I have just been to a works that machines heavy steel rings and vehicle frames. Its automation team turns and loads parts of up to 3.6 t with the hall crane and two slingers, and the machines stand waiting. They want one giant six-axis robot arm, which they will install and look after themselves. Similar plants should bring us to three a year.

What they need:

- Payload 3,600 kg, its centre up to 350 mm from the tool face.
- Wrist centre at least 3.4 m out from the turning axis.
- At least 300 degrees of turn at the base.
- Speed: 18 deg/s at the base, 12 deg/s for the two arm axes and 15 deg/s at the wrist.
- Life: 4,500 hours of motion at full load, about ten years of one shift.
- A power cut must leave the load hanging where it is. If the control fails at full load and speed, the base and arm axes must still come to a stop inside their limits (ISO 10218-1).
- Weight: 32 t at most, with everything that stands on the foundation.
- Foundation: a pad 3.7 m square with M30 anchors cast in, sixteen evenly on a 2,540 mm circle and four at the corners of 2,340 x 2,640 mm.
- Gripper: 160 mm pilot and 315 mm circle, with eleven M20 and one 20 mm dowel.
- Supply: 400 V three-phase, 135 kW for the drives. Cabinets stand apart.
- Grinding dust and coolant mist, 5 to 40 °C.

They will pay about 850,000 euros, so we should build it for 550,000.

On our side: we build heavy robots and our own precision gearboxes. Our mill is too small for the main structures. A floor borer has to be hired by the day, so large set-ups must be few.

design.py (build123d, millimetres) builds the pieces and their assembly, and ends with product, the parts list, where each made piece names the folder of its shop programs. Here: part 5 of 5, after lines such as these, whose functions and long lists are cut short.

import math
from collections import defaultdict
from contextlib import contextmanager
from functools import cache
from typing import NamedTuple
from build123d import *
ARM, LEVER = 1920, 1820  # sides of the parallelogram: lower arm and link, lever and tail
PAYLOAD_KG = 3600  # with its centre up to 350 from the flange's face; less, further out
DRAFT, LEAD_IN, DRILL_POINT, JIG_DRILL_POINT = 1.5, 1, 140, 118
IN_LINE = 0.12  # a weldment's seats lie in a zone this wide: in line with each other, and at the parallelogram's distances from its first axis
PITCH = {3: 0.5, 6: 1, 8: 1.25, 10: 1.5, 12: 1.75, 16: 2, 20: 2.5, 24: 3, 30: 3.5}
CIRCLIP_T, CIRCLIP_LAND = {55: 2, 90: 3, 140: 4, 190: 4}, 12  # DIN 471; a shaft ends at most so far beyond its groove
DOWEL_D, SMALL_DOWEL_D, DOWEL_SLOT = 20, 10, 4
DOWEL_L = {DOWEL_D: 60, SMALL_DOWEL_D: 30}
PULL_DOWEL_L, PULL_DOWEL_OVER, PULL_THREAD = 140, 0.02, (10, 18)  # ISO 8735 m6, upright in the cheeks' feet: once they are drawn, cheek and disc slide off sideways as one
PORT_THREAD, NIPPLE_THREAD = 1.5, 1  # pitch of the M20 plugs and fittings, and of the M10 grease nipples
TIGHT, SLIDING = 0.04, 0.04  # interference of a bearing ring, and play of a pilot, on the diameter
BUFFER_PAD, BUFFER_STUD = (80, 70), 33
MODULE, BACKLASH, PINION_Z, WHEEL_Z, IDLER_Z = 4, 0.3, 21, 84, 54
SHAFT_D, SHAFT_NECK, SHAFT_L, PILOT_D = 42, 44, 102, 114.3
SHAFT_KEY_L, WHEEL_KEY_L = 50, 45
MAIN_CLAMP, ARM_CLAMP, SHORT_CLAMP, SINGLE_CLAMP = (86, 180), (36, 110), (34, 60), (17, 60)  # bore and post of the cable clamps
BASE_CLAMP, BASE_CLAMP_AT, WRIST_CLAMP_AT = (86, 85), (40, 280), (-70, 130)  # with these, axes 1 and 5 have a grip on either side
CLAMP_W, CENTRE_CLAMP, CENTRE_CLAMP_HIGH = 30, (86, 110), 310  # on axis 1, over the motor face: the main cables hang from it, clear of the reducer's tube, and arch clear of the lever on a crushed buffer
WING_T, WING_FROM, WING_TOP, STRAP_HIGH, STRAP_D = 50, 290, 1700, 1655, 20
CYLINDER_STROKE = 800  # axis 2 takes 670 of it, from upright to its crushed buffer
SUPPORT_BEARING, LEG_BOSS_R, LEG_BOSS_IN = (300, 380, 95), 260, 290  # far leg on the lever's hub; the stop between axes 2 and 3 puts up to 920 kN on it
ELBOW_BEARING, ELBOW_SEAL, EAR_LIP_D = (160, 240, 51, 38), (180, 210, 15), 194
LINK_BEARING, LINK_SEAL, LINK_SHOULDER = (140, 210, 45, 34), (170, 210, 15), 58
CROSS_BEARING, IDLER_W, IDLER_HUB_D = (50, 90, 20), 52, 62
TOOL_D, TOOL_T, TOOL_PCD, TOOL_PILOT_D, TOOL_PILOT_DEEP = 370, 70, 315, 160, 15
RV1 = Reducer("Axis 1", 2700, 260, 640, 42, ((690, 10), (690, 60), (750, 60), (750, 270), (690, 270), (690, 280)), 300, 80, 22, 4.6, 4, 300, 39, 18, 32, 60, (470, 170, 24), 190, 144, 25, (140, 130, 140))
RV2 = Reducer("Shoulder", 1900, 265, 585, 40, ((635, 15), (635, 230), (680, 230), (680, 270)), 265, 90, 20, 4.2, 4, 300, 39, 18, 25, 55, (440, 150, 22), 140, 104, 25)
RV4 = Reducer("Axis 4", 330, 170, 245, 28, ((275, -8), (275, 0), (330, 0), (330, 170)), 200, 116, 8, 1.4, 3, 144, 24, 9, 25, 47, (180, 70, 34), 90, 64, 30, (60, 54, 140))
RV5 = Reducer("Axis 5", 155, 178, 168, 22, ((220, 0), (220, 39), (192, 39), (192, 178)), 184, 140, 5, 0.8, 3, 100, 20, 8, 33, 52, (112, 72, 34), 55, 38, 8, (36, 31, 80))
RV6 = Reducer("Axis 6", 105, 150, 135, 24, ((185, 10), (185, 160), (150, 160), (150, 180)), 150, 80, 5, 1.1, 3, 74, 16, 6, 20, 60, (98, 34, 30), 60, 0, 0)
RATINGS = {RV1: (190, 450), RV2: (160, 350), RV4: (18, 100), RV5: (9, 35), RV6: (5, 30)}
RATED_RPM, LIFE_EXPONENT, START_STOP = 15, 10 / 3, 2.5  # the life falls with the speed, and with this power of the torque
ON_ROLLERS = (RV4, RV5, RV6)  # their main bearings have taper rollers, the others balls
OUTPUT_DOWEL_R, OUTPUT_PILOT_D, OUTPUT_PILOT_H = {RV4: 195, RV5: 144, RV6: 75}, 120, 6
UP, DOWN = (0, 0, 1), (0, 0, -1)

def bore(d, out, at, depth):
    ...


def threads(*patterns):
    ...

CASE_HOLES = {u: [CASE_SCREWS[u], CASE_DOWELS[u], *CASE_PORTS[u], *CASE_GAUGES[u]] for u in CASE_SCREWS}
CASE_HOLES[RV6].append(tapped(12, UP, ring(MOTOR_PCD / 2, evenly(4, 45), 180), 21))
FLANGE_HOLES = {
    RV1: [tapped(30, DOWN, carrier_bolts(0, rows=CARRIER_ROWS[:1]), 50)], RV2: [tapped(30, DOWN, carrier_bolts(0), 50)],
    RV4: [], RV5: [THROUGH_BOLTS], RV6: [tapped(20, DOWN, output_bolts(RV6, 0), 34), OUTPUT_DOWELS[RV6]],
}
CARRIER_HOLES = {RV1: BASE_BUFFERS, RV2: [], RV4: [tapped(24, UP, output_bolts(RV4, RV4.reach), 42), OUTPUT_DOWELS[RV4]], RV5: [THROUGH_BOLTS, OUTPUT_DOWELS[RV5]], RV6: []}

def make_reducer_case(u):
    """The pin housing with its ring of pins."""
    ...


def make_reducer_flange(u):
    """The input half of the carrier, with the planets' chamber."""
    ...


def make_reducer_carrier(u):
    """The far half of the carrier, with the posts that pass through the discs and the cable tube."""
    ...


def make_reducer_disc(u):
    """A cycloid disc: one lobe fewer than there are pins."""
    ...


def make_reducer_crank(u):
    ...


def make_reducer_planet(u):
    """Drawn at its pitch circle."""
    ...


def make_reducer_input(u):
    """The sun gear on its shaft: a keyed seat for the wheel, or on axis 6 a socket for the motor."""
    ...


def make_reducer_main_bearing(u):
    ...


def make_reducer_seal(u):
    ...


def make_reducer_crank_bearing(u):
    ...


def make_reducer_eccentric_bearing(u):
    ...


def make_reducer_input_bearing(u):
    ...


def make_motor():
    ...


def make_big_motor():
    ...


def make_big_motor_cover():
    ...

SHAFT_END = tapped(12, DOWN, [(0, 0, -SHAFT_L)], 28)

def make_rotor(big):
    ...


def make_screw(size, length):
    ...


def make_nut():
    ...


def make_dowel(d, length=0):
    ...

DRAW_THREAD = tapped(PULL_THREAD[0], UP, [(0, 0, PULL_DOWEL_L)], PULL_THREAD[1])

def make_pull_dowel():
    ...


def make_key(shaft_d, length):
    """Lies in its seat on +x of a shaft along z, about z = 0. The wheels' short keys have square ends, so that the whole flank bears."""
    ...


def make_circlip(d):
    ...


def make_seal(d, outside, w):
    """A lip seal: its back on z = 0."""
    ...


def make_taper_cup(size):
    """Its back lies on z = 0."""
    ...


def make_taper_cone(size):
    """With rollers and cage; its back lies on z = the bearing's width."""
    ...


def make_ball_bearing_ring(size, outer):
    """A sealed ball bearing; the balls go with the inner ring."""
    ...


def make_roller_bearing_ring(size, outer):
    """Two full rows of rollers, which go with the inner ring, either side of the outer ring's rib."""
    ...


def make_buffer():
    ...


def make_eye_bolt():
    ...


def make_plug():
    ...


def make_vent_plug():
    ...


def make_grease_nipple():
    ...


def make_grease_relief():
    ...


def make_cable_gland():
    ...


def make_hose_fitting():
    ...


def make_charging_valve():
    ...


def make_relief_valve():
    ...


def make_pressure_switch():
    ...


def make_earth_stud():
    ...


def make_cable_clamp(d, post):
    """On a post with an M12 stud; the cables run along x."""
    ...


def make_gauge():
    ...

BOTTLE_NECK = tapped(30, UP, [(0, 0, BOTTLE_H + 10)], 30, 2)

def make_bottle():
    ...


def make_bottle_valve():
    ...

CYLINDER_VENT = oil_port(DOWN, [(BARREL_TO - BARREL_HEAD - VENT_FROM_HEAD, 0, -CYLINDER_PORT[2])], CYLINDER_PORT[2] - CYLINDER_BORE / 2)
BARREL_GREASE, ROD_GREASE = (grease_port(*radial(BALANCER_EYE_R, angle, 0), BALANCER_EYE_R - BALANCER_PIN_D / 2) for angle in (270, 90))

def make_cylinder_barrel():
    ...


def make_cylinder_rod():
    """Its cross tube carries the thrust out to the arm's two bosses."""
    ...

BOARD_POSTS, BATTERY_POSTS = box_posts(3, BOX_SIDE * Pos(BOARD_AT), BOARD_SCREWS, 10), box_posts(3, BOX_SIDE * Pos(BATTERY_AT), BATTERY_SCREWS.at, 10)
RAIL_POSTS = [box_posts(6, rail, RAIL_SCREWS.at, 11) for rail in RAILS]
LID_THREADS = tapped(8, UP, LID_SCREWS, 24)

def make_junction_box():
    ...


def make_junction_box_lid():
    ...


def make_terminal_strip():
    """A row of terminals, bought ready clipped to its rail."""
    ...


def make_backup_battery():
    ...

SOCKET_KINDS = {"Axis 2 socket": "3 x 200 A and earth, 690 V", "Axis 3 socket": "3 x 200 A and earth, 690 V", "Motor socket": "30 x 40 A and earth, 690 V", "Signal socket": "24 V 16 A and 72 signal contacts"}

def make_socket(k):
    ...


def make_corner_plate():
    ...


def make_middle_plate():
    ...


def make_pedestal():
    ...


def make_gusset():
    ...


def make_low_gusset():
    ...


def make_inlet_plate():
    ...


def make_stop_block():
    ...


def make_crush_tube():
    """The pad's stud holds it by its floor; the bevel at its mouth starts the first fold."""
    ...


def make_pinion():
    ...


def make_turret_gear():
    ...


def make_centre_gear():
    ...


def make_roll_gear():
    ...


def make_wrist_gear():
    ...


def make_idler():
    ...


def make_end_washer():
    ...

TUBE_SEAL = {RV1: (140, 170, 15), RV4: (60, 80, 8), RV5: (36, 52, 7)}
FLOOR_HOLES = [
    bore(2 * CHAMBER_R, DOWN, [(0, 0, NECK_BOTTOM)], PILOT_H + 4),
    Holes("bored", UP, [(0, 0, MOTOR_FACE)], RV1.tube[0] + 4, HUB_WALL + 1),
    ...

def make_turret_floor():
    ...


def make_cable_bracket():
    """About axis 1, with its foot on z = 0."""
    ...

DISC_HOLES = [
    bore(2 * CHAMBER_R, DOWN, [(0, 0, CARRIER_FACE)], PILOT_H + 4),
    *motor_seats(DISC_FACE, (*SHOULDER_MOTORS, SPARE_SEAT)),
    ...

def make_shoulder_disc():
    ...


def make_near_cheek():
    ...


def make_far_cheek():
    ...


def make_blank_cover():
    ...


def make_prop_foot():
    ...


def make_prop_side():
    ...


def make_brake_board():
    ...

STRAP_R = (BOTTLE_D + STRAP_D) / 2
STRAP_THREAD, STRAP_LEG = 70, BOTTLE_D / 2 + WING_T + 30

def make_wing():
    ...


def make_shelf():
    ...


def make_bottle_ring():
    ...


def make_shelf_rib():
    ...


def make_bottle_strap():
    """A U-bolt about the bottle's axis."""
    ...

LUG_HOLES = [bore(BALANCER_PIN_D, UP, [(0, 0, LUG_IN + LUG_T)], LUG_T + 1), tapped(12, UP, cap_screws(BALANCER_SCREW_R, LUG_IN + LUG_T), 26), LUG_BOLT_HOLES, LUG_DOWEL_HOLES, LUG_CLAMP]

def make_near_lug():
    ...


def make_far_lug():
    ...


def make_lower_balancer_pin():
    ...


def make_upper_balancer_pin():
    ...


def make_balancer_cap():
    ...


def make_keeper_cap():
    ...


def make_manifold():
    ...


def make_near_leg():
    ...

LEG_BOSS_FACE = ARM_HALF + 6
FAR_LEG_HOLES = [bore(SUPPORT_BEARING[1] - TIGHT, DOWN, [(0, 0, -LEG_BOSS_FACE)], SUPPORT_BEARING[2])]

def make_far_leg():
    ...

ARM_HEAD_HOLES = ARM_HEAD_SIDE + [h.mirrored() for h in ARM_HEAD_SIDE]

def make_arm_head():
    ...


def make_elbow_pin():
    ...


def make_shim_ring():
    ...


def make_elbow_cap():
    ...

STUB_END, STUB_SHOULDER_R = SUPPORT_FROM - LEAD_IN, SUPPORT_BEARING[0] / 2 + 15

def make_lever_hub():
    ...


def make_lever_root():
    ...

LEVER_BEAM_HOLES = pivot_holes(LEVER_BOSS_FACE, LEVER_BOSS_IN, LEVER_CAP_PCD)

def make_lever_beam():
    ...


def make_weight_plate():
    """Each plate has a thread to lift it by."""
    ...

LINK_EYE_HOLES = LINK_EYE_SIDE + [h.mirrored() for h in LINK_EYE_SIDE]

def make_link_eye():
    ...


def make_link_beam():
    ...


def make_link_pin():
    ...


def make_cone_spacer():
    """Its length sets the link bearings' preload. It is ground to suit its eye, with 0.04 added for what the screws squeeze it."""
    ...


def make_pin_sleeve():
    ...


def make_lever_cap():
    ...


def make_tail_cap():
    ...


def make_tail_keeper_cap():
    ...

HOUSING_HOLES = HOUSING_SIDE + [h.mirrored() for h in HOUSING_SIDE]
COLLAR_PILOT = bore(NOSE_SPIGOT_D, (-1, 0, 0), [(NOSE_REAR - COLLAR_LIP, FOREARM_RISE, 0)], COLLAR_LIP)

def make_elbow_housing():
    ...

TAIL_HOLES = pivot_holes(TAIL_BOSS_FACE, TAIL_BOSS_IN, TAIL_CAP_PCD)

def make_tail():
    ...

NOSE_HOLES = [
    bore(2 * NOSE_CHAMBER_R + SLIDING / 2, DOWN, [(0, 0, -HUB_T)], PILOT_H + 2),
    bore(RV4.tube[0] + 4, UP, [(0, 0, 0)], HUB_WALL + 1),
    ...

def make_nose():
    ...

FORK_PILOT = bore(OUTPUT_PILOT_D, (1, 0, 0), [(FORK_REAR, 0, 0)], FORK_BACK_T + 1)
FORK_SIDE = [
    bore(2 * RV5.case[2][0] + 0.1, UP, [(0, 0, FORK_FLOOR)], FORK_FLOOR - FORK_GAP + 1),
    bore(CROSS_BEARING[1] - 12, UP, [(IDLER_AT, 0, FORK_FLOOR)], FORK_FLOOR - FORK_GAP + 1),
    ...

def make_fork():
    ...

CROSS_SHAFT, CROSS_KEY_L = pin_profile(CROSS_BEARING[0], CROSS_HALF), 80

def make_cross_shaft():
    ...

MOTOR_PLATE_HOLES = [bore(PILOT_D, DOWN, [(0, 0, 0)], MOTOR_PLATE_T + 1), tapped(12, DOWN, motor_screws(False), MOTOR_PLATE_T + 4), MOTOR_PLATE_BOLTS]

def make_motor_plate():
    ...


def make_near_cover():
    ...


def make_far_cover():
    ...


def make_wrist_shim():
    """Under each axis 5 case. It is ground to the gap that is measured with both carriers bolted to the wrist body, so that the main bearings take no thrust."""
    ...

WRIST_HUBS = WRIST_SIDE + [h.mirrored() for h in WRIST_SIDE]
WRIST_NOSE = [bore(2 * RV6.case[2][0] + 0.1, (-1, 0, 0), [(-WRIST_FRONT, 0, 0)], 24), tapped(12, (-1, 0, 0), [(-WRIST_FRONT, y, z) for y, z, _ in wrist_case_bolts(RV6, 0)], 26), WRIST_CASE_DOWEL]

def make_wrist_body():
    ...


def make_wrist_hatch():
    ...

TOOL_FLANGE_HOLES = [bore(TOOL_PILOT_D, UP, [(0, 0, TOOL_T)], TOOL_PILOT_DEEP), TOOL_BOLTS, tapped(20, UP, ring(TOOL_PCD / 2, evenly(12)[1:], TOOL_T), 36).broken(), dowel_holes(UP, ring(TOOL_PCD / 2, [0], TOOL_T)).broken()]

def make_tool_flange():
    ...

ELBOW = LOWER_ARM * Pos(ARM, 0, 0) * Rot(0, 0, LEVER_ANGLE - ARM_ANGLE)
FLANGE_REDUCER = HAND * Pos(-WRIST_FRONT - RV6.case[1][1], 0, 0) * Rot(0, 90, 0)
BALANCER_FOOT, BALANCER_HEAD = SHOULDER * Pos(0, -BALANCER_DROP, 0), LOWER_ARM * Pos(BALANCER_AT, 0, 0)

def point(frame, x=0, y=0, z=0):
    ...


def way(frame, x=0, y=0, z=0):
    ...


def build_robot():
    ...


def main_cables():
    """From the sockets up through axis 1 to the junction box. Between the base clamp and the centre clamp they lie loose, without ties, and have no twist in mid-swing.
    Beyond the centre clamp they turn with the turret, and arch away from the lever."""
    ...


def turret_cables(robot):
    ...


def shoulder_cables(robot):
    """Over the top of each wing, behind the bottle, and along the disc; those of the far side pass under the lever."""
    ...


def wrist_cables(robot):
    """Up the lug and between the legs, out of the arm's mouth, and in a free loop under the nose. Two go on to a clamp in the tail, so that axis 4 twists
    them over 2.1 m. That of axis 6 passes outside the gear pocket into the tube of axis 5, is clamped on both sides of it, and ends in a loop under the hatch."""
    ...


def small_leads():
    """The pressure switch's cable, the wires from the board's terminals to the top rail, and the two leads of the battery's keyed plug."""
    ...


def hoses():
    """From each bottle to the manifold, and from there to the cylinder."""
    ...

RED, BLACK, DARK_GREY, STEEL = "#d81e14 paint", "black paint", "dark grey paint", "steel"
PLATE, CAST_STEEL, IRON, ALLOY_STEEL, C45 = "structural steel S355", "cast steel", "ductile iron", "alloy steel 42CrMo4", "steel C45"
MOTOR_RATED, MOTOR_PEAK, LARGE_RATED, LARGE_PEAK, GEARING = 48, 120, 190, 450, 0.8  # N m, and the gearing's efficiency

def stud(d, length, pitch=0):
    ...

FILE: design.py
def made_pieces():
    strap_ends = [{"male": True, "d": STRAP_D, "pitch": PITCH[STRAP_D], "from": [x, -STRAP_LEG, 0], "to": [x, STRAP_THREAD - STRAP_LEG, 0]} for x in (-STRAP_R, STRAP_R)]
    kinds = {
        (PLATE, BLACK): ["Middle plate", "Corner plate", "Gusset", "Low gusset", "Inlet plate", "Prop foot", "Prop side"],
        (PLATE, RED): ["Blank cover", "Wing", "Shelf", "Shelf rib", "Bottle ring", "Bottle strap", "Link beam", "Weight plate", "Wrist hatch"],
        (PLATE, STEEL): ["Motor plate", "End washer"],
        ("mild steel S235", "blackened steel"): ["Crush tube"],
        ("FR4", "green plastic"): ["Brake board"],
        (PLATE, DARK_GREY): ["Elbow cap"],
        (CAST_STEEL, BLACK): ["Pedestal"],
        (CAST_STEEL, RED): ["Turret floor", "Near cheek", "Far cheek", "Shoulder disc", "Near lug", "Far lug", "Fork",
                            "Near leg", "Far leg", "Arm head", "Lever hub", "Lever root", "Lever beam", "Link eye", "Elbow housing", "Tail", "Nose"],
        (IRON, RED): ["Wrist body"],
        ("aluminium A356", DARK_GREY): ["Near cover", "Far cover"],
        (ALLOY_STEEL, STEEL): ["Pinion", "Turret gear", "Centre gear", "Roll gear", "Wrist gear", "Idler", "Lower balancer pin", "Upper balancer pin", "Elbow pin", "Link pin", "Pin sleeve", "Cone spacer", "Cross shaft"],
        (ALLOY_STEEL, "blackened steel"): ["Tool flange"],
        (C45, STEEL): ["Shim ring", "Wrist shim"],
        (C45, "blackened steel"): ["Stop block", "Manifold"],
        (C45, DARK_GREY): ["Balancer cap", "Keeper cap", "Lever cap", "Tail cap", "Tail keeper cap"],
        ("mild steel S235", RED): ["Cable bracket"],
    }
    pieces = {name: {"folder": name.lower().replace(" ", "_"), "material": material, "finish": finish} for (material, finish), names in kinds.items() for name in names}
    pieces["Bottle strap"]["threads"] = strap_ends
    return pieces


def reducer_pieces(robot):
    """Each unit's stated mass is shared among its parts by volume."""
    pieces = {}
    for u in (RV1, RV2, RV4, RV5, RV6):
        names = [name for name in robot.places if name.startswith(f"{u.name} reducer")]
        units = len(robot.places[f"{u.name} reducer case"])
        volume = sum(robot.shapes[name].volume * len(robot.places[name]) for name in names) / units
        rated, tilt = RATINGS[u]
        unit = (f"RV cycloidal reducer {2 * max(r for r, _ in u.case)} mm, ratio {u.ratio:.0f}, rated {rated} kN m, {START_STOP * rated:g} to start and stop, {5 * rated} momentary, "
                f"with {'taper roller' if u in ON_ROLLERS else 'ball'} main bearings for {tilt} kN m of tilt")
        holes = {"case": CASE_HOLES[u], "flange": FLANGE_HOLES[u], "carrier": CARRIER_HOLES[u]}
        for name in names:
            kind = name.split(" reducer ")[1]
            finish = "black rubber" if kind == "seal" else (BLACK if u in (RV1, RV6) else RED) if kind in holes else STEEL
            pieces[name] = {
                "bought": unit, "material": "rubber NBR" if kind == "seal" else "steel", "finish": finish,
                "grams": round(1000 * u.kg * robot.shapes[name].volume / volume), "threads": threads(*holes.get(kind, []))}
    return pieces


def bought_pieces(robot):
    pieces = {}

    def buy(unit, finish, parts, material="steel", **more):
        for name, grams in parts.items():
            pieces[name] = {"bought": unit, "material": material, "finish": finish, "grams": grams or round(robot.shapes[name].volume * 0.00785, 1), **more}

    for name in robot.places:
        if name.startswith("Screw"):
            size, length = (int(n) for n in name[7:].split(",")[0].split("x"))
            if size <= 20:
                pieces[name] = {"bought": f"ISO4762 M{size}x{length}", "finish": "blackened steel"}
            else:
                buy(f"socket cap screw M{size} x {length}, class 12.9", RED if size == 30 else "blackened steel", {name: 0}, threads=stud(size, length))
        elif name.startswith("Key"):
            buy(f"parallel key {name[4:]}, " + ("cut from key steel DIN 6880" if name.endswith(f"x{WHEEL_KEY_L}") else "DIN 6885 A"), STEEL, {name: 0})
        elif name.startswith("Circlip"):
            buy(f"shaft circlip DIN 471 {name[8:]} x {CIRCLIP_T[int(name[8:])]}", "blackened steel", {name: 0}, "spring steel")
        elif name.startswith("Seal"):
            buy(f"shaft seal DIN 3760 {name[5:]}", "black rubber", {name: round(robot.shapes[name].volume * 0.002)}, "rubber NBR")
    pieces |= {f"Dowel {d}": {"bought": f"ISO2338 {d}x{length}"} for d, length in DOWEL_L.items()} | {"Nut M20": {"bought": "ISO7040 M20"}}
    buy(f"parallel pin with internal thread ISO 8735, {DOWEL_D} x {PULL_DOWEL_L}", STEEL, {"Pull dowel": 0}, threads=threads(DRAW_THREAD))
    # The motors are built to the robot maker's order, with one shaft and pilot for both sizes. Their power is that at 1500 rpm.
    buy("AC servo motor 7.5 kW 48 N m, top speed 3000 rpm, 400 V with 24 V brake 72 N m for emergency stops, absolute encoder and thermistor", BLACK, {"Motor": 32000, "Motor rotor": 14000})
    buy("AC servo motor 30 kW 190 N m, top speed 2000 rpm, 400 V with 24 V brake 290 N m for emergency stops, absolute encoder and thermistor", BLACK, {"Large motor": 125000, "Large motor rotor": 55000, "Large motor end cover": 900})
    for name in ("Motor rotor", "Large motor rotor"):
        pieces[name] |= {"finish": STEEL, "threads": threads(SHAFT_END)}
    pieces["Large motor end cover"]["finish"] = DARK_GREY
    buy("full complement cylindrical roller bearing SL04 300-PP, 300 x 380 x 95, two rows, sealed, C0 1900 kN", STEEL, {"Support bearing outer ring": 9000, "Support bearing inner ring": 16500})
    buy("deep groove ball bearing 6210, 50 x 90 x 20, sealed", STEEL, {"Shaft bearing outer ring": 210, "Shaft bearing inner ring": 250})
    buy("taper roller bearing 32032, 160 x 240 x 51", STEEL, {"Elbow bearing cup": 2400, "Elbow bearing cone": 5400})
    buy("taper roller bearing 32028, 140 x 210 x 45", STEEL, {"Link bearing cup": 1600, "Link bearing cone": 3600})
    buy(f"gas balancer cylinder 140 / 90, {CYLINDER_STROKE} stroke, 250 bar, with bushed eye and cross tube", BLACK, {"Cylinder barrel": 114000, "Cylinder rod": 89000})
    pieces["Cylinder barrel"]["threads"] = threads(*BARREL_GREASE, *CYLINDER_VENT)
    pieces["Cylinder rod"] |= {"finish": "chrome", "threads": threads(*ROD_GREASE)}
    buy("certified nitrogen bottle 160 l, 200 bar", BLACK, {"Gas bottle": 180000}, threads=threads(BOTTLE_NECK))
    buy("bottle shut-off valve M30 x 2 with burst disc", "zinc steel", {"Bottle valve": 3000}, threads=stud(30, 22, BOTTLE_NECK.pitch))
    buy("steel terminal box 440 x 420 x 360, IP65, with cable glands", "beige paint", {"Junction box": 22000, "Junction box lid": 4400})
    pieces["Junction box"]["threads"] = threads(BOARD_POSTS, BATTERY_POSTS, *RAIL_POSTS, LID_THREADS)
    buy("terminal strip on a steel rail 35 x 7.5, 690 V, for 35 mm2, 4 mm2 or signal cores, with earth terminals", "grey plastic", {"Terminal strip": 1000}, "PA6")
    buy("encoder backup battery ER34615, 3.6 V 19 Ah, in a case with protection fuse, leads and keyed plug", "black plastic", {"Backup battery": 150}, "ABS")
    for k, (name, contacts) in enumerate(SOCKET_KINDS.items()):
        buy(f"heavy-duty socket, {contacts}, key {k + 1}", "grey paint", {name: 600}, "aluminium")
    buy("cellular polyurethane buffer 80 x 70 on a steel plate with M16 stud, 0.8 kJ", "black rubber", {"Buffer": 400}, "TPU", threads=stud(16, BUFFER_STUD))
    buy("eye bolt DIN 580 M24", RED, {"Eye bolt": 870}, threads=stud(24, 36))
    buy("screw plug DIN 908 M20 x 1.5 with seal", RED, {"Oil plug": 0}, threads=stud(20, 14, PORT_THREAD))
    buy("oil filler plug M20 x 1.5 with breather valve", "blackened steel", {"Vent plug": 0}, threads=stud(20, 14, PORT_THREAD))
    buy("grease nipple DIN 71412 A M10 x 1", "zinc steel", {"Grease nipple": 0}, threads=stud(10, 5.5, NIPPLE_THREAD))
    buy("grease relief fitting M10 x 1, opens at 0.3 bar", "zinc steel", {"Grease relief": 0}, threads=stud(10, 5.5, NIPPLE_THREAD))
    buy("brass cable gland M25 x 1.5 for 10 to 17 mm", "nickel", {"Cable gland": 55}, "brass", threads=stud(25, 8, PORT_THREAD))
    buy("hose fitting M20 x 1.5, 330 bar", "zinc steel", {"Hose fitting": 0}, threads=stud(20, 14, PORT_THREAD))
    buy("gas safety valve M20 x 1.5, set to 200 bar", "stainless steel", {"Relief valve": 0}, threads=stud(20, 14, PORT_THREAD))
    buy("pressure switch 24 V, 0 to 250 bar, with a low and a high contact, M20 x 1.5", "stainless steel", {"Pressure switch": 200}, threads=stud(20, 14, PORT_THREAD))
    buy("pressure gauge 0 to 315 bar, M20 x 1.5", "stainless steel", {"Pressure gauge": 300}, threads=stud(20, 14, PORT_THREAD))
    buy("nitrogen charging and bleed valve M20 x 1.5 with cap, 330 bar", "zinc steel", {"Charging valve": 0}, threads=stud(20, 14, PORT_THREAD))
    buy("earthing stud M8 with nut and washers", "brass", {"Earth stud": 0}, "brass", threads=stud(8, 9))
    for name, (d, post) in (("Main cable clamp", MAIN_CLAMP), ("Centre cable clamp", CENTRE_CLAMP), ("Base cable clamp", BASE_CLAMP), ("Cable clamp", ARM_CLAMP), ("Short clamp", SHORT_CLAMP), ("Single clamp", SINGLE_CLAMP)):
        buy(f"rubber-lined split clamp {d} on a post {post} with M12 stud", "zinc steel", {name: 0}, threads=stud(12, 18))
    return pieces


def tolerances():
    """Bearing seats, pin bores and pilots are held to H7 on the size as drawn, and the stub for the support bearing to js7."""
    bored = lambda holes: [h for h in holes if h.kind == "bored"]
    seats = {
        "Turret floor": [FLOOR_HOLES[0], FLOOR_HOLES[3]], "Shoulder disc": bored(DISC_HOLES), "Near lug": bored(LUG_HOLES), "Far lug": [h.mirrored() for h in bored(LUG_HOLES)],
        "Far leg": FAR_LEG_HOLES, "Arm head": bored(ARM_HEAD_HOLES), "Lever beam": bored(LEVER_BEAM_HOLES), "Link eye": LINK_EYE_HOLES,
        "Elbow housing": HOUSING_HOLES + [COLLAR_PILOT], "Tail": bored(TAIL_HOLES), "Nose": [NOSE_HOLES[0], NOSE_HOLES[3]], "Motor plate": bored(MOTOR_PLATE_HOLES),
        "Fork": [FORK_PILOT, *[h for seat in (FORK_SIDE[0], FORK_SIDE[2]) for h in (seat, seat.mirrored())]], "Wrist body": bored(WRIST_HUBS + WRIST_NOSE),
        "Tool flange": [TOOL_FLANGE_HOLES[0], bore(OUTPUT_PILOT_D, DOWN, [(0, 0, 0)], OUTPUT_PILOT_H)],
    }
    features = {piece: [{"at": list(Vector(p) - Vector(h.out) * h.depth / 2), "d": h.d, "size": "H7"} for h in bores for p in h.at] for piece, bores in seats.items()}
    features["Lever hub"] = [{"at": [0, 0, -(STUB_END + LEG_BOSS_FACE) / 2], "d": SUPPORT_BEARING[0] + TIGHT, "size": "js7"}]
    sheets = {piece: {"general": "ISO 2768-mK", "features": own} for piece, own in features.items()}
    for piece in ("Arm head", "Lever beam", "Link eye", "Elbow housing", "Tail"):  # the near seat and its face are the datum of the others
        near = seats[piece][0]
        edge = Vector(near.at[0]) + (near.d / 2, 0, 0)
        sheets[piece]["datums"] = [list(edge + (4 * LEAD_IN, 0, 0)), list(edge - (0, 0, near.depth / 2))]
        for feature in features[piece][1:]:
            feature["position"] = IN_LINE
    return sheets


def drive(robot, joint, reducers, ratio, speed, small, large=0):
    """What the motors give through the gearing, but no more than the reducers bear: for 6000 h at the axis's own top speed, and to start and stop."""
    listed = 1000 * sum(RATINGS[u][0] for u in reducers)
    rated = min((small * MOTOR_RATED + large * LARGE_RATED) * ratio * GEARING, listed * (RATED_RPM / (speed / 6)) ** (1 / LIFE_EXPONENT))
    peak = min((small * MOTOR_PEAK + large * LARGE_PEAK) * ratio * GEARING, listed * START_STOP)
    return {"joint": joint, "by": robot.motors[joint][-2:], "rated": round(rated, -2), "peak": round(peak, -2), "speed": speed, "brake": True}


if __name__ == "__main__":
    robot = build_robot()
    assembly = Compound(children=[
        *robot.copies("Middle plate", make_middle_plate()),  # Middle plate
        *robot.copies("Corner plate", make_corner_plate()),  # Corner plate
        *robot.copies("Pedestal", make_pedestal()),  # Pedestal
        *robot.copies("Gusset", make_gusset()),  # Gusset
        *robot.copies("Low gusset", make_low_gusset()),  # Low gusset
        *robot.copies("Stop block", make_stop_block()),  # Stop block
        *robot.copies("Buffer", make_buffer()),  # Buffer
        *robot.copies("Crush tube", make_crush_tube()),  # Crush tube
        *robot.copies("Inlet plate", make_inlet_plate()),  # Inlet plate
        *robot.copies("Earth stud", make_earth_stud()),  # Earth stud
        *robot.copies("Axis 2 socket", make_socket(0)),  # Axis 2 socket
        *robot.copies("Axis 3 socket", make_socket(1)),  # Axis 3 socket
        *robot.copies("Motor socket", make_socket(2)),  # Motor socket
        *robot.copies("Signal socket", make_socket(3)),  # Signal socket
        *robot.copies("Dowel 20", make_dowel(DOWEL_D)),  # Dowel 20
        *robot.copies("Dowel 10", make_dowel(SMALL_DOWEL_D)),  # Dowel 10
        *robot.copies("Pull dowel", make_pull_dowel()),  # Pull dowel
        *robot.copies("Key 45x45", make_key(RV1.shaft_d, WHEEL_KEY_L)),  # Key 45x45
        *robot.copies("Turret gear", make_turret_gear()),  # Turret gear
        *robot.copies("Circlip 190", make_circlip(RV1.shaft_d)),  # Circlip 190
        *robot.copies("Key 36x45", make_key(RV2.shaft_d, WHEEL_KEY_L)),  # Key 36x45
        *robot.copies("Centre gear", make_centre_gear()),  # Centre gear
        *robot.copies("Circlip 140", make_circlip(140)),  # Circlip 140
        *robot.copies("Turret floor", make_turret_floor()),  # Turret floor
        *robot.copies("Seal 140x170", make_seal(*TUBE_SEAL[RV1])),  # Seal 140x170
        *robot.copies("Oil plug", make_plug()),  # Oil plug
        *robot.copies("Vent plug", make_vent_plug()),  # Vent plug
        *robot.copies("Grease nipple", make_grease_nipple()),  # Grease nipple
        *robot.copies("Grease relief", make_grease_relief()),  # Grease relief
        *robot.copies("Motor", make_motor()),  # Motor
        *robot.copies("Motor rotor", make_rotor(False)),  # Motor rotor
        *robot.copies("Key 12x50", make_key(SHAFT_D, SHAFT_KEY_L)),  # Key 12x50
        *robot.copies("Pinion", make_pinion()),  # Pinion
        *robot.copies("End washer", make_end_washer()),  # End washer
        *robot.copies("Near lug", make_near_lug()),  # Near lug
        *robot.copies("Far lug", make_far_lug()),  # Far lug
        *robot.copies("Cable bracket", make_cable_bracket()),  # Cable bracket
        *robot.copies("Centre cable clamp", make_cable_clamp(*CENTRE_CLAMP)),  # Centre cable clamp
        *robot.copies("Main cable clamp", make_cable_clamp(*MAIN_CLAMP)),  # Main cable clamp

        *robot.copies("Base cable clamp", make_cable_clamp(*BASE_CLAMP)),  # Base cable clamp
        *robot.copies("Cable clamp", make_cable_clamp(*ARM_CLAMP)),  # Cable clamp
        *robot.copies("Short clamp", make_cable_clamp(*SHORT_CLAMP)),  # Short clamp
        *robot.copies("Single clamp", make_cable_clamp(*SINGLE_CLAMP)),  # Single clamp
        *robot.copies("Near cheek", make_near_cheek()),  # Near cheek
        *robot.copies("Shoulder disc", make_shoulder_disc()),  # Shoulder disc
        *robot.copies("Arm head", make_arm_head()),  # Arm head
        *robot.copies("Near leg", make_near_leg()),  # Near leg
        *robot.copies("Far leg", make_far_leg()),  # Far leg
        *robot.copies("Support bearing outer ring", make_roller_bearing_ring(SUPPORT_BEARING, True)),  # Support bearing outer ring
        *robot.copies("Support bearing inner ring", make_roller_bearing_ring(SUPPORT_BEARING, False)),  # Support bearing inner ring
        *robot.copies("Blank cover", make_blank_cover()),  # Blank cover
        *robot.copies("Large motor", make_big_motor()),  # Large motor
        *robot.copies("Large motor rotor", make_rotor(True)),  # Large motor rotor
        *robot.copies("Large motor end cover", make_big_motor_cover()),  # Large motor end cover
        *robot.copies("Prop foot", make_prop_foot()),  # Prop foot
        *robot.copies("Prop side", make_prop_side()),  # Prop side
        *robot.copies("Lever hub", make_lever_hub()),  # Lever hub
        *robot.copies("Lever root", make_lever_root()),  # Lever root
        *robot.copies("Lever beam", make_lever_beam()),  # Lever beam
        *robot.copies("Far cheek", make_far_cheek()),  # Far cheek
        *robot.copies("Cylinder barrel", make_cylinder_barrel()),  # Cylinder barrel
        *robot.copies("Cylinder rod", make_cylinder_rod()),  # Cylinder rod
        *robot.copies("Lower balancer pin", make_lower_balancer_pin()),  # Lower balancer pin
        *robot.copies("Keeper cap", make_keeper_cap()),  # Keeper cap
        *robot.copies("Balancer cap", make_balancer_cap()),  # Balancer cap
        *robot.copies("Upper balancer pin", make_upper_balancer_pin()),  # Upper balancer pin
        *robot.copies("Elbow housing", make_elbow_housing()),  # Elbow housing
        *robot.copies("Tail", make_tail()),  # Tail
        *robot.copies("Nose", make_nose()),  # Nose
        *robot.copies("Seal 60x80", make_seal(*TUBE_SEAL[RV4])),  # Seal 60x80
        *robot.copies("Eye bolt", make_eye_bolt()),  # Eye bolt
        *robot.copies("Key 25x45", make_key(RV4.shaft_d, WHEEL_KEY_L)),  # Key 25x45
        *robot.copies("Roll gear", make_roll_gear()),  # Roll gear
        *robot.copies("Circlip 90", make_circlip(90)),  # Circlip 90
        *robot.copies("Elbow pin", make_elbow_pin()),  # Elbow pin
        *robot.copies("Seal 180x210", make_seal(*ELBOW_SEAL)),  # Seal 180x210
        *robot.copies("Elbow bearing cone", make_taper_cone(ELBOW_BEARING)),  # Elbow bearing cone
        *robot.copies("Elbow bearing cup", make_taper_cup(ELBOW_BEARING)),  # Elbow bearing cup
        *robot.copies("Shim ring", make_shim_ring()),  # Shim ring
        *robot.copies("Elbow cap", make_elbow_cap()),  # Elbow cap
        *robot.copies("Link beam", make_link_beam()),  # Link beam
        *robot.copies("Link eye", make_link_eye()),  # Link eye
        *robot.copies("Link bearing cup", make_taper_cup(LINK_BEARING)),  # Link bearing cup
        *robot.copies("Link bearing cone", make_taper_cone(LINK_BEARING)),  # Link bearing cone
        *robot.copies("Seal 170x210", make_seal(*LINK_SEAL)),  # Seal 170x210
        *robot.copies("Link pin", make_link_pin()),  # Link pin
        *robot.copies("Cone spacer", make_cone_spacer()),  # Cone spacer
        *robot.copies("Pin sleeve", make_pin_sleeve()),  # Pin sleeve
        *robot.copies("Lever cap", make_lever_cap()),  # Lever cap
        *robot.copies("Tail cap", make_tail_cap()),  # Tail cap
        *robot.copies("Tail keeper cap", make_tail_keeper_cap()),  # Tail keeper cap
        *robot.copies("Weight plate", make_weight_plate()),  # Weight plate
        *robot.copies("Fork", make_fork()),  # Fork
        *robot.copies("Cable gland", make_cable_gland()),  # Cable gland
        *robot.copies("Wrist body", make_wrist_body()),  # Wrist body
        *robot.copies("Wrist shim", make_wrist_shim()),  # Wrist shim
        *robot.copies("Key 16x45", make_key(RV5.shaft_d, WHEEL_KEY_L)),  # Key 16x45
        *robot.copies("Wrist gear", make_wrist_gear()),  # Wrist gear
        *robot.copies("Circlip 55", make_circlip(55)),  # Circlip 55
        *robot.copies("Shaft bearing outer ring", make_ball_bearing_ring(CROSS_BEARING, True)),  # Shaft bearing outer ring
        *robot.copies("Shaft bearing inner ring", make_ball_bearing_ring(CROSS_BEARING, False)),  # Shaft bearing inner ring
        *robot.copies("Cross shaft", make_cross_shaft()),  # Cross shaft
        *robot.copies("Key 14x80", make_key(CROSS_BEARING[0], CROSS_KEY_L)),  # Key 14x80
        *robot.copies("Motor plate", make_motor_plate()),  # Motor plate
        *robot.copies("Idler", make_idler()),  # Idler
        *robot.copies("Near cover", make_near_cover()),  # Near cover
        *robot.copies("Far cover", make_far_cover()),  # Far cover
        *robot.copies("Seal 36x52", make_seal(*TUBE_SEAL[RV5])),  # Seal 36x52
        *robot.copies("Wrist hatch", make_wrist_hatch()),  # Wrist hatch
        *robot.copies("Tool flange", make_tool_flange()),  # Tool flange
        *robot.copies("Manifold", make_manifold()),  # Manifold
        *robot.copies("Hose fitting", make_hose_fitting()),  # Hose fitting
        *robot.copies("Pressure gauge", make_gauge()),  # Pressure gauge
        *robot.copies("Charging valve", make_charging_valve()),  # Charging valve
        *robot.copies("Relief valve", make_relief_valve()),  # Relief valve
        *robot.copies("Pressure switch", make_pressure_switch()),  # Pressure switch
        *robot.copies("Junction box", make_junction_box()),  # Junction box
        *robot.copies("Terminal strip", make_terminal_strip()),  # Terminal strip
        *robot.copies("Brake board", make_brake_board()),  # Brake board
        *robot.copies("Backup battery", make_backup_battery()),  # Backup battery
        *robot.copies("Junction box lid", make_junction_box_lid()),  # Junction box lid
        *robot.copies("Wing", make_wing()),  # Wing
        *robot.copies("Shelf", make_shelf()),  # Shelf
        *robot.copies("Shelf rib", make_shelf_rib()),  # Shelf rib
        *robot.copies("Bottle ring", make_bottle_ring()),  # Bottle ring
        *robot.copies("Gas bottle", make_bottle()),  # Gas bottle
        *robot.copies("Bottle valve", make_bottle_valve()),  # Bottle valve
        *robot.copies("Bottle strap", make_bottle_strap()),  # Bottle strap
        *robot.copies("Nut M20", make_nut()),  # Nut M20
        *robot.copies("Axis 1 reducer case", make_reducer_case(RV1)),  # Axis 1 reducer case
        *robot.copies("Axis 1 reducer carrier", make_reducer_carrier(RV1)),  # Axis 1 reducer carrier
        *robot.copies("Axis 1 reducer flange", make_reducer_flange(RV1)),  # Axis 1 reducer flange
        *robot.copies("Axis 1 reducer main bearing", make_reducer_main_bearing(RV1)),  # Axis 1 reducer main bearing
        *robot.copies("Axis 1 reducer seal", make_reducer_seal(RV1)),  # Axis 1 reducer seal
        *robot.copies("Axis 1 reducer crank bearing", make_reducer_crank_bearing(RV1)),  # Axis 1 reducer crank bearing
        *robot.copies("Axis 1 reducer input bearing", make_reducer_input_bearing(RV1)),  # Axis 1 reducer input bearing
        *robot.copies("Axis 1 reducer disc", make_reducer_disc(RV1)),  # Axis 1 reducer disc
        *robot.copies("Axis 1 reducer eccentric bearing", make_reducer_eccentric_bearing(RV1)),  # Axis 1 reducer eccentric bearing
        *robot.copies("Axis 1 reducer planet", make_reducer_planet(RV1)),  # Axis 1 reducer planet
        *robot.copies("Axis 1 reducer crank", make_reducer_crank(RV1)),  # Axis 1 reducer crank
        *robot.copies("Axis 1 reducer input", make_reducer_input(RV1)),  # Axis 1 reducer input
        *robot.copies("Shoulder reducer case", make_reducer_case(RV2)),  # Shoulder reducer case
        *robot.copies("Shoulder reducer carrier", make_reducer_carrier(RV2)),  # Shoulder reducer carrier
        *robot.copies("Shoulder reducer flange", make_reducer_flange(RV2)),  # Shoulder reducer flange
        *robot.copies("Shoulder reducer main bearing", make_reducer_main_bearing(RV2)),  # Shoulder reducer main bearing
        *robot.copies("Shoulder reducer seal", make_reducer_seal(RV2)),  # Shoulder reducer seal
        *robot.copies("Shoulder reducer crank bearing", make_reducer_crank_bearing(RV2)),  # Shoulder reducer crank bearing
        *robot.copies("Shoulder reducer input bearing", make_reducer_input_bearing(RV2)),  # Shoulder reducer input bearing
        *robot.copies("Shoulder reducer disc", make_reducer_disc(RV2)),  # Shoulder reducer disc
        *robot.copies("Shoulder reducer eccentric bearing", make_reducer_eccentric_bearing(RV2)),  # Shoulder reducer eccentric bearing
        *robot.copies("Shoulder reducer planet", make_reducer_planet(RV2)),  # Shoulder reducer planet
        *robot.copies("Shoulder reducer crank", make_reducer_crank(RV2)),  # Shoulder reducer crank
        *robot.copies("Shoulder reducer input", make_reducer_input(RV2)),  # Shoulder reducer input
        *robot.copies("Axis 4 reducer case", make_reducer_case(RV4)),  # Axis 4 reducer case
        *robot.copies("Axis 4 reducer carrier", make_reducer_carrier(RV4)),  # Axis 4 reducer carrier
        *robot.copies("Axis 4 reducer flange", make_reducer_flange(RV4)),  # Axis 4 reducer flange
        *robot.copies("Axis 4 reducer main bearing", make_reducer_main_bearing(RV4)),  # Axis 4 reducer main bearing
        *robot.copies("Axis 4 reducer seal", make_reducer_seal(RV4)),  # Axis 4 reducer seal
        *robot.copies("Axis 4 reducer crank bearing", make_reducer_crank_bearing(RV4)),  # Axis 4 reducer crank bearing
        *robot.copies("Axis 4 reducer input bearing", make_reducer_input_bearing(RV4)),  # Axis 4 reducer input bearing
        *robot.copies("Axis 4 reducer disc", make_reducer_disc(RV4)),  # Axis 4 reducer disc
        *robot.copies("Axis 4 reducer eccentric bearing", make_reducer_eccentric_bearing(RV4)),  # Axis 4 reducer eccentric bearing
        *robot.copies("Axis 4 reducer planet", make_reducer_planet(RV4)),  # Axis 4 reducer planet
        *robot.copies("Axis 4 reducer crank", make_reducer_crank(RV4)),  # Axis 4 reducer crank
        *robot.copies("Axis 4 reducer input", make_reducer_input(RV4)),  # Axis 4 reducer input
        *robot.copies("Axis 5 reducer case", make_reducer_case(RV5)),  # Axis 5 reducer case
        *robot.copies("Axis 5 reducer carrier", make_reducer_carrier(RV5)),  # Axis 5 reducer carrier
        *robot.copies("Axis 5 reducer flange", make_reducer_flange(RV5)),  # Axis 5 reducer flange
        *robot.copies("Axis 5 reducer main bearing", make_reducer_main_bearing(RV5)),  # Axis 5 reducer main bearing
        *robot.copies("Axis 5 reducer seal", make_reducer_seal(RV5)),  # Axis 5 reducer seal
        *robot.copies("Axis 5 reducer crank bearing", make_reducer_crank_bearing(RV5)),  # Axis 5 reducer crank bearing
        *robot.copies("Axis 5 reducer input bearing", make_reducer_input_bearing(RV5)),  # Axis 5 reducer input bearing
        *robot.copies("Axis 5 reducer disc", make_reducer_disc(RV5)),  # Axis 5 reducer disc
        *robot.copies("Axis 5 reducer eccentric bearing", make_reducer_eccentric_bearing(RV5)),  # Axis 5 reducer eccentric bearing
        *robot.copies("Axis 5 reducer planet", make_reducer_planet(RV5)),  # Axis 5 reducer planet
        *robot.copies("Axis 5 reducer crank", make_reducer_crank(RV5)),  # Axis 5 reducer crank
        *robot.copies("Axis 5 reducer input", make_reducer_input(RV5)),  # Axis 5 reducer input
        *robot.copies("Axis 6 reducer case", make_reducer_case(RV6)),  # Axis 6 reducer case
        *robot.copies("Axis 6 reducer carrier", make_reducer_carrier(RV6)),  # Axis 6 reducer carrier
        *robot.copies("Axis 6 reducer flange", make_reducer_flange(RV6)),  # Axis 6 reducer flange
        *robot.copies("Axis 6 reducer main bearing", make_reducer_main_bearing(RV6)),  # Axis 6 reducer main bearing
        *robot.copies("Axis 6 reducer seal", make_reducer_seal(RV6)),  # Axis 6 reducer seal
        *robot.copies("Axis 6 reducer crank bearing", make_reducer_crank_bearing(RV6)),  # Axis 6 reducer crank bearing
        *robot.copies("Axis 6 reducer input bearing", make_reducer_input_bearing(RV6)),  # Axis 6 reducer input bearing
        *robot.copies("Axis 6 reducer disc", make_reducer_disc(RV6)),  # Axis 6 reducer disc
        *robot.copies("Axis 6 reducer eccentric bearing", make_reducer_eccentric_bearing(RV6)),  # Axis 6 reducer eccentric bearing
        *robot.copies("Axis 6 reducer planet", make_reducer_planet(RV6)),  # Axis 6 reducer planet
        *robot.copies("Axis 6 reducer crank", make_reducer_crank(RV6)),  # Axis 6 reducer crank
        *robot.copies("Axis 6 reducer input", make_reducer_input(RV6)),  # Axis 6 reducer input
        *robot.copies("Screw M3x10", make_screw(3, 10)),  # Screw M3x10
        *robot.copies("Screw M6x10", make_screw(6, 10)),  # Screw M6x10
        *robot.copies("Screw M8x20", make_screw(8, 20)),  # Screw M8x20
        *robot.copies("Screw M8x25", make_screw(8, 25)),  # Screw M8x25
        *robot.copies("Screw M12x30", make_screw(12, 30)),  # Screw M12x30
        *robot.copies("Screw M12x30, thread lock", make_screw(12, 30)),  # Screw M12x30, thread lock
        *robot.copies("Screw M12x40", make_screw(12, 40)),  # Screw M12x40
        *robot.copies("Screw M12x50", make_screw(12, 50)),  # Screw M12x50
        *robot.copies("Screw M12x65", make_screw(12, 65)),  # Screw M12x65
        *robot.copies("Screw M12x160", make_screw(12, 160)),  # Screw M12x160
        *robot.copies("Screw M16x40", make_screw(16, 40)),  # Screw M16x40
        *robot.copies("Screw M16x45, thread lock", make_screw(16, 45)),  # Screw M16x45, thread lock
        *robot.copies("Screw M16x200", make_screw(16, 200)),  # Screw M16x200
        *robot.copies("Screw M20x70", make_screw(20, 70)),  # Screw M20x70
        *robot.copies("Screw M20x140", make_screw(20, 140)),  # Screw M20x140
        *robot.copies("Screw M20x200", make_screw(20, 200)),  # Screw M20x200
        *robot.copies("Screw M24x80", make_screw(24, 80)),  # Screw M24x80
        *robot.copies("Screw M24x150", make_screw(24, 150)),  # Screw M24x150
        *robot.copies("Screw M24x220", make_screw(24, 220)),  # Screw M24x220
        *robot.copies("Screw M24x500", make_screw(24, 500)),  # Screw M24x500
        *robot.copies("Screw M30x140", make_screw(30, 140)),  # Screw M30x140
    ])

    STAGE = WHEEL_Z / PINION_Z
    product = {
        "name": "Six-axis heavy handling robot arm, 3.6 t",
        "yearly": 3,
        "pieces": made_pieces() | reducer_pieces(robot) | bought_pieces(robot),
        "bodies": dict(robot.bodies),
        "joins": robot.joins,
        "joints": robot.joints,
        "loops": [
            {"between": ["link", "forearm"], "at": point(ELBOW, LEVER), "axis": list(way(ELBOW, z=1))},
            {"between": ["rod", "lower arm"], "at": point(BALANCER_HEAD), "axis": list(way(BALANCER_HEAD, z=1))},
        ],
        "couples": robot.couples,
        # Axes 1 to 3 have three motors each on one wheel: "by" names the last, and the ratings are those of all three
        # On axes 2 to 6 the motors could give more than the reducers bear to start and stop, so the channels' current limits are set to that.
        "drives": [
            drive(robot, "axis 1", [RV1], STAGE * RV1.ratio, 20, 3),
            drive(robot, "axis 2", [RV2], STAGE * RV2.ratio, 14, 2, 1),
            drive(robot, "axis 3", [RV2], STAGE * RV2.ratio, 14, 2, 1),
            drive(robot, "axis 4", [RV4], STAGE * (RV4.ratio + 1), 18, 1),
            drive(robot, "axis 5", [RV5, RV5], STAGE * (RV5.ratio + 1), 18, 1),
            drive(robot, "axis 6", [RV6], RV6.ratio + 1, 40, 1),
        ],
        "tools": [{"on": "Tool flange-1", "at": point(FLANGE_REDUCER, z=-TOOL_T), "payload_kg": PAYLOAD_KG}],
        # The drives, the 24 V supply and the two-channel stop circuit stand in cabinets of their own; a stop brakes with the drives, then cuts all twelve and the brakes' 24 V.
        # A safety controller there, apart from the robot's control, reads two encoders on each of axes 1 to 3. It cuts drives and brakes at once
        # 10 degrees before the ends of axis 1's range, 8 before those of axes 2 and 3, and 15 before those between the two. The brakes bite within 0.25 s.
        # Rails: 400 V from ten 40 A and two 150 A drive channels; 24 V 16 A for the brakes; 3.6 V from the battery in the junction box for the encoders.
        # Four main cables run from the pedestal's sockets to the junction box: one for each large motor (35 mm2), one for the ten small ones (4 mm2), and one with 24 V and the signals.
        # They are torsion cables for robots, with PUR jackets and wrapped screens, rated for 360 degrees a metre each way.
        # From there one hybrid cable (power, brake, encoder, thermistor) reaches each motor: 16 mm with 4 mm2 for 40 A, 32 mm with 35 mm2 for 150 A.
        # Each axis's brakes have a fuse and a relay on the board, which the controller works by a line of its own and reads back. The encoders report a low battery.
        # The balancer's pressure switch goes by way of the box to the stop circuit, and trips it under 130 and over 180 bar.
        # The earth cores end on the inlet plates' studs, in the box and in each motor. The single cores in the box, and cable ties, aren't drawn
        "cables": main_cables() + turret_cables(robot) + shoulder_cables(robot) + wrist_cables(robot) + small_leads() + hoses(),
        "order": robot.order,
        "show": [
            {"move": {"axis 1": -35, "axis 2": 25, "axis 3": 12, "axis 5": 66}, "seconds": 1.5},
            {"move": {"axis 1": -35, "axis 2": -15, "axis 3": -25, "axis 5": 103, "axis 6": 45}, "seconds": 1.2},
            {"move": {"axis 1": 135, "axis 2": -15, "axis 3": -25, "axis 4": 90, "axis 5": 30, "axis 6": -90}, "seconds": 2.2},
            {"move": {"axis 1": 135, "axis 2": 25, "axis 3": 12, "axis 4": 0, "axis 5": 66, "axis 6": 0}, "seconds": 1.3},
        ],
        "stands": False,
        "mounted": robot.bodies["base"][:6],  # the floor plate, by twenty M30 anchors that belong to the site
        # The cheeks and lugs are bolted and lined up first; then the dowel holes are reamed through both pieces. The programs ream them singly
        "tolerances": tolerances() | {"together": [[cheek, other] for cheek in ("Near cheek", "Far cheek") for other in ("Shoulder disc", "Turret floor")] + [[lug, "Turret floor"] for lug in ("Near lug", "Far lug")]},
        "spec": {"grams": 25_500_000, "volts": 400, "watts": 135_000},
    }
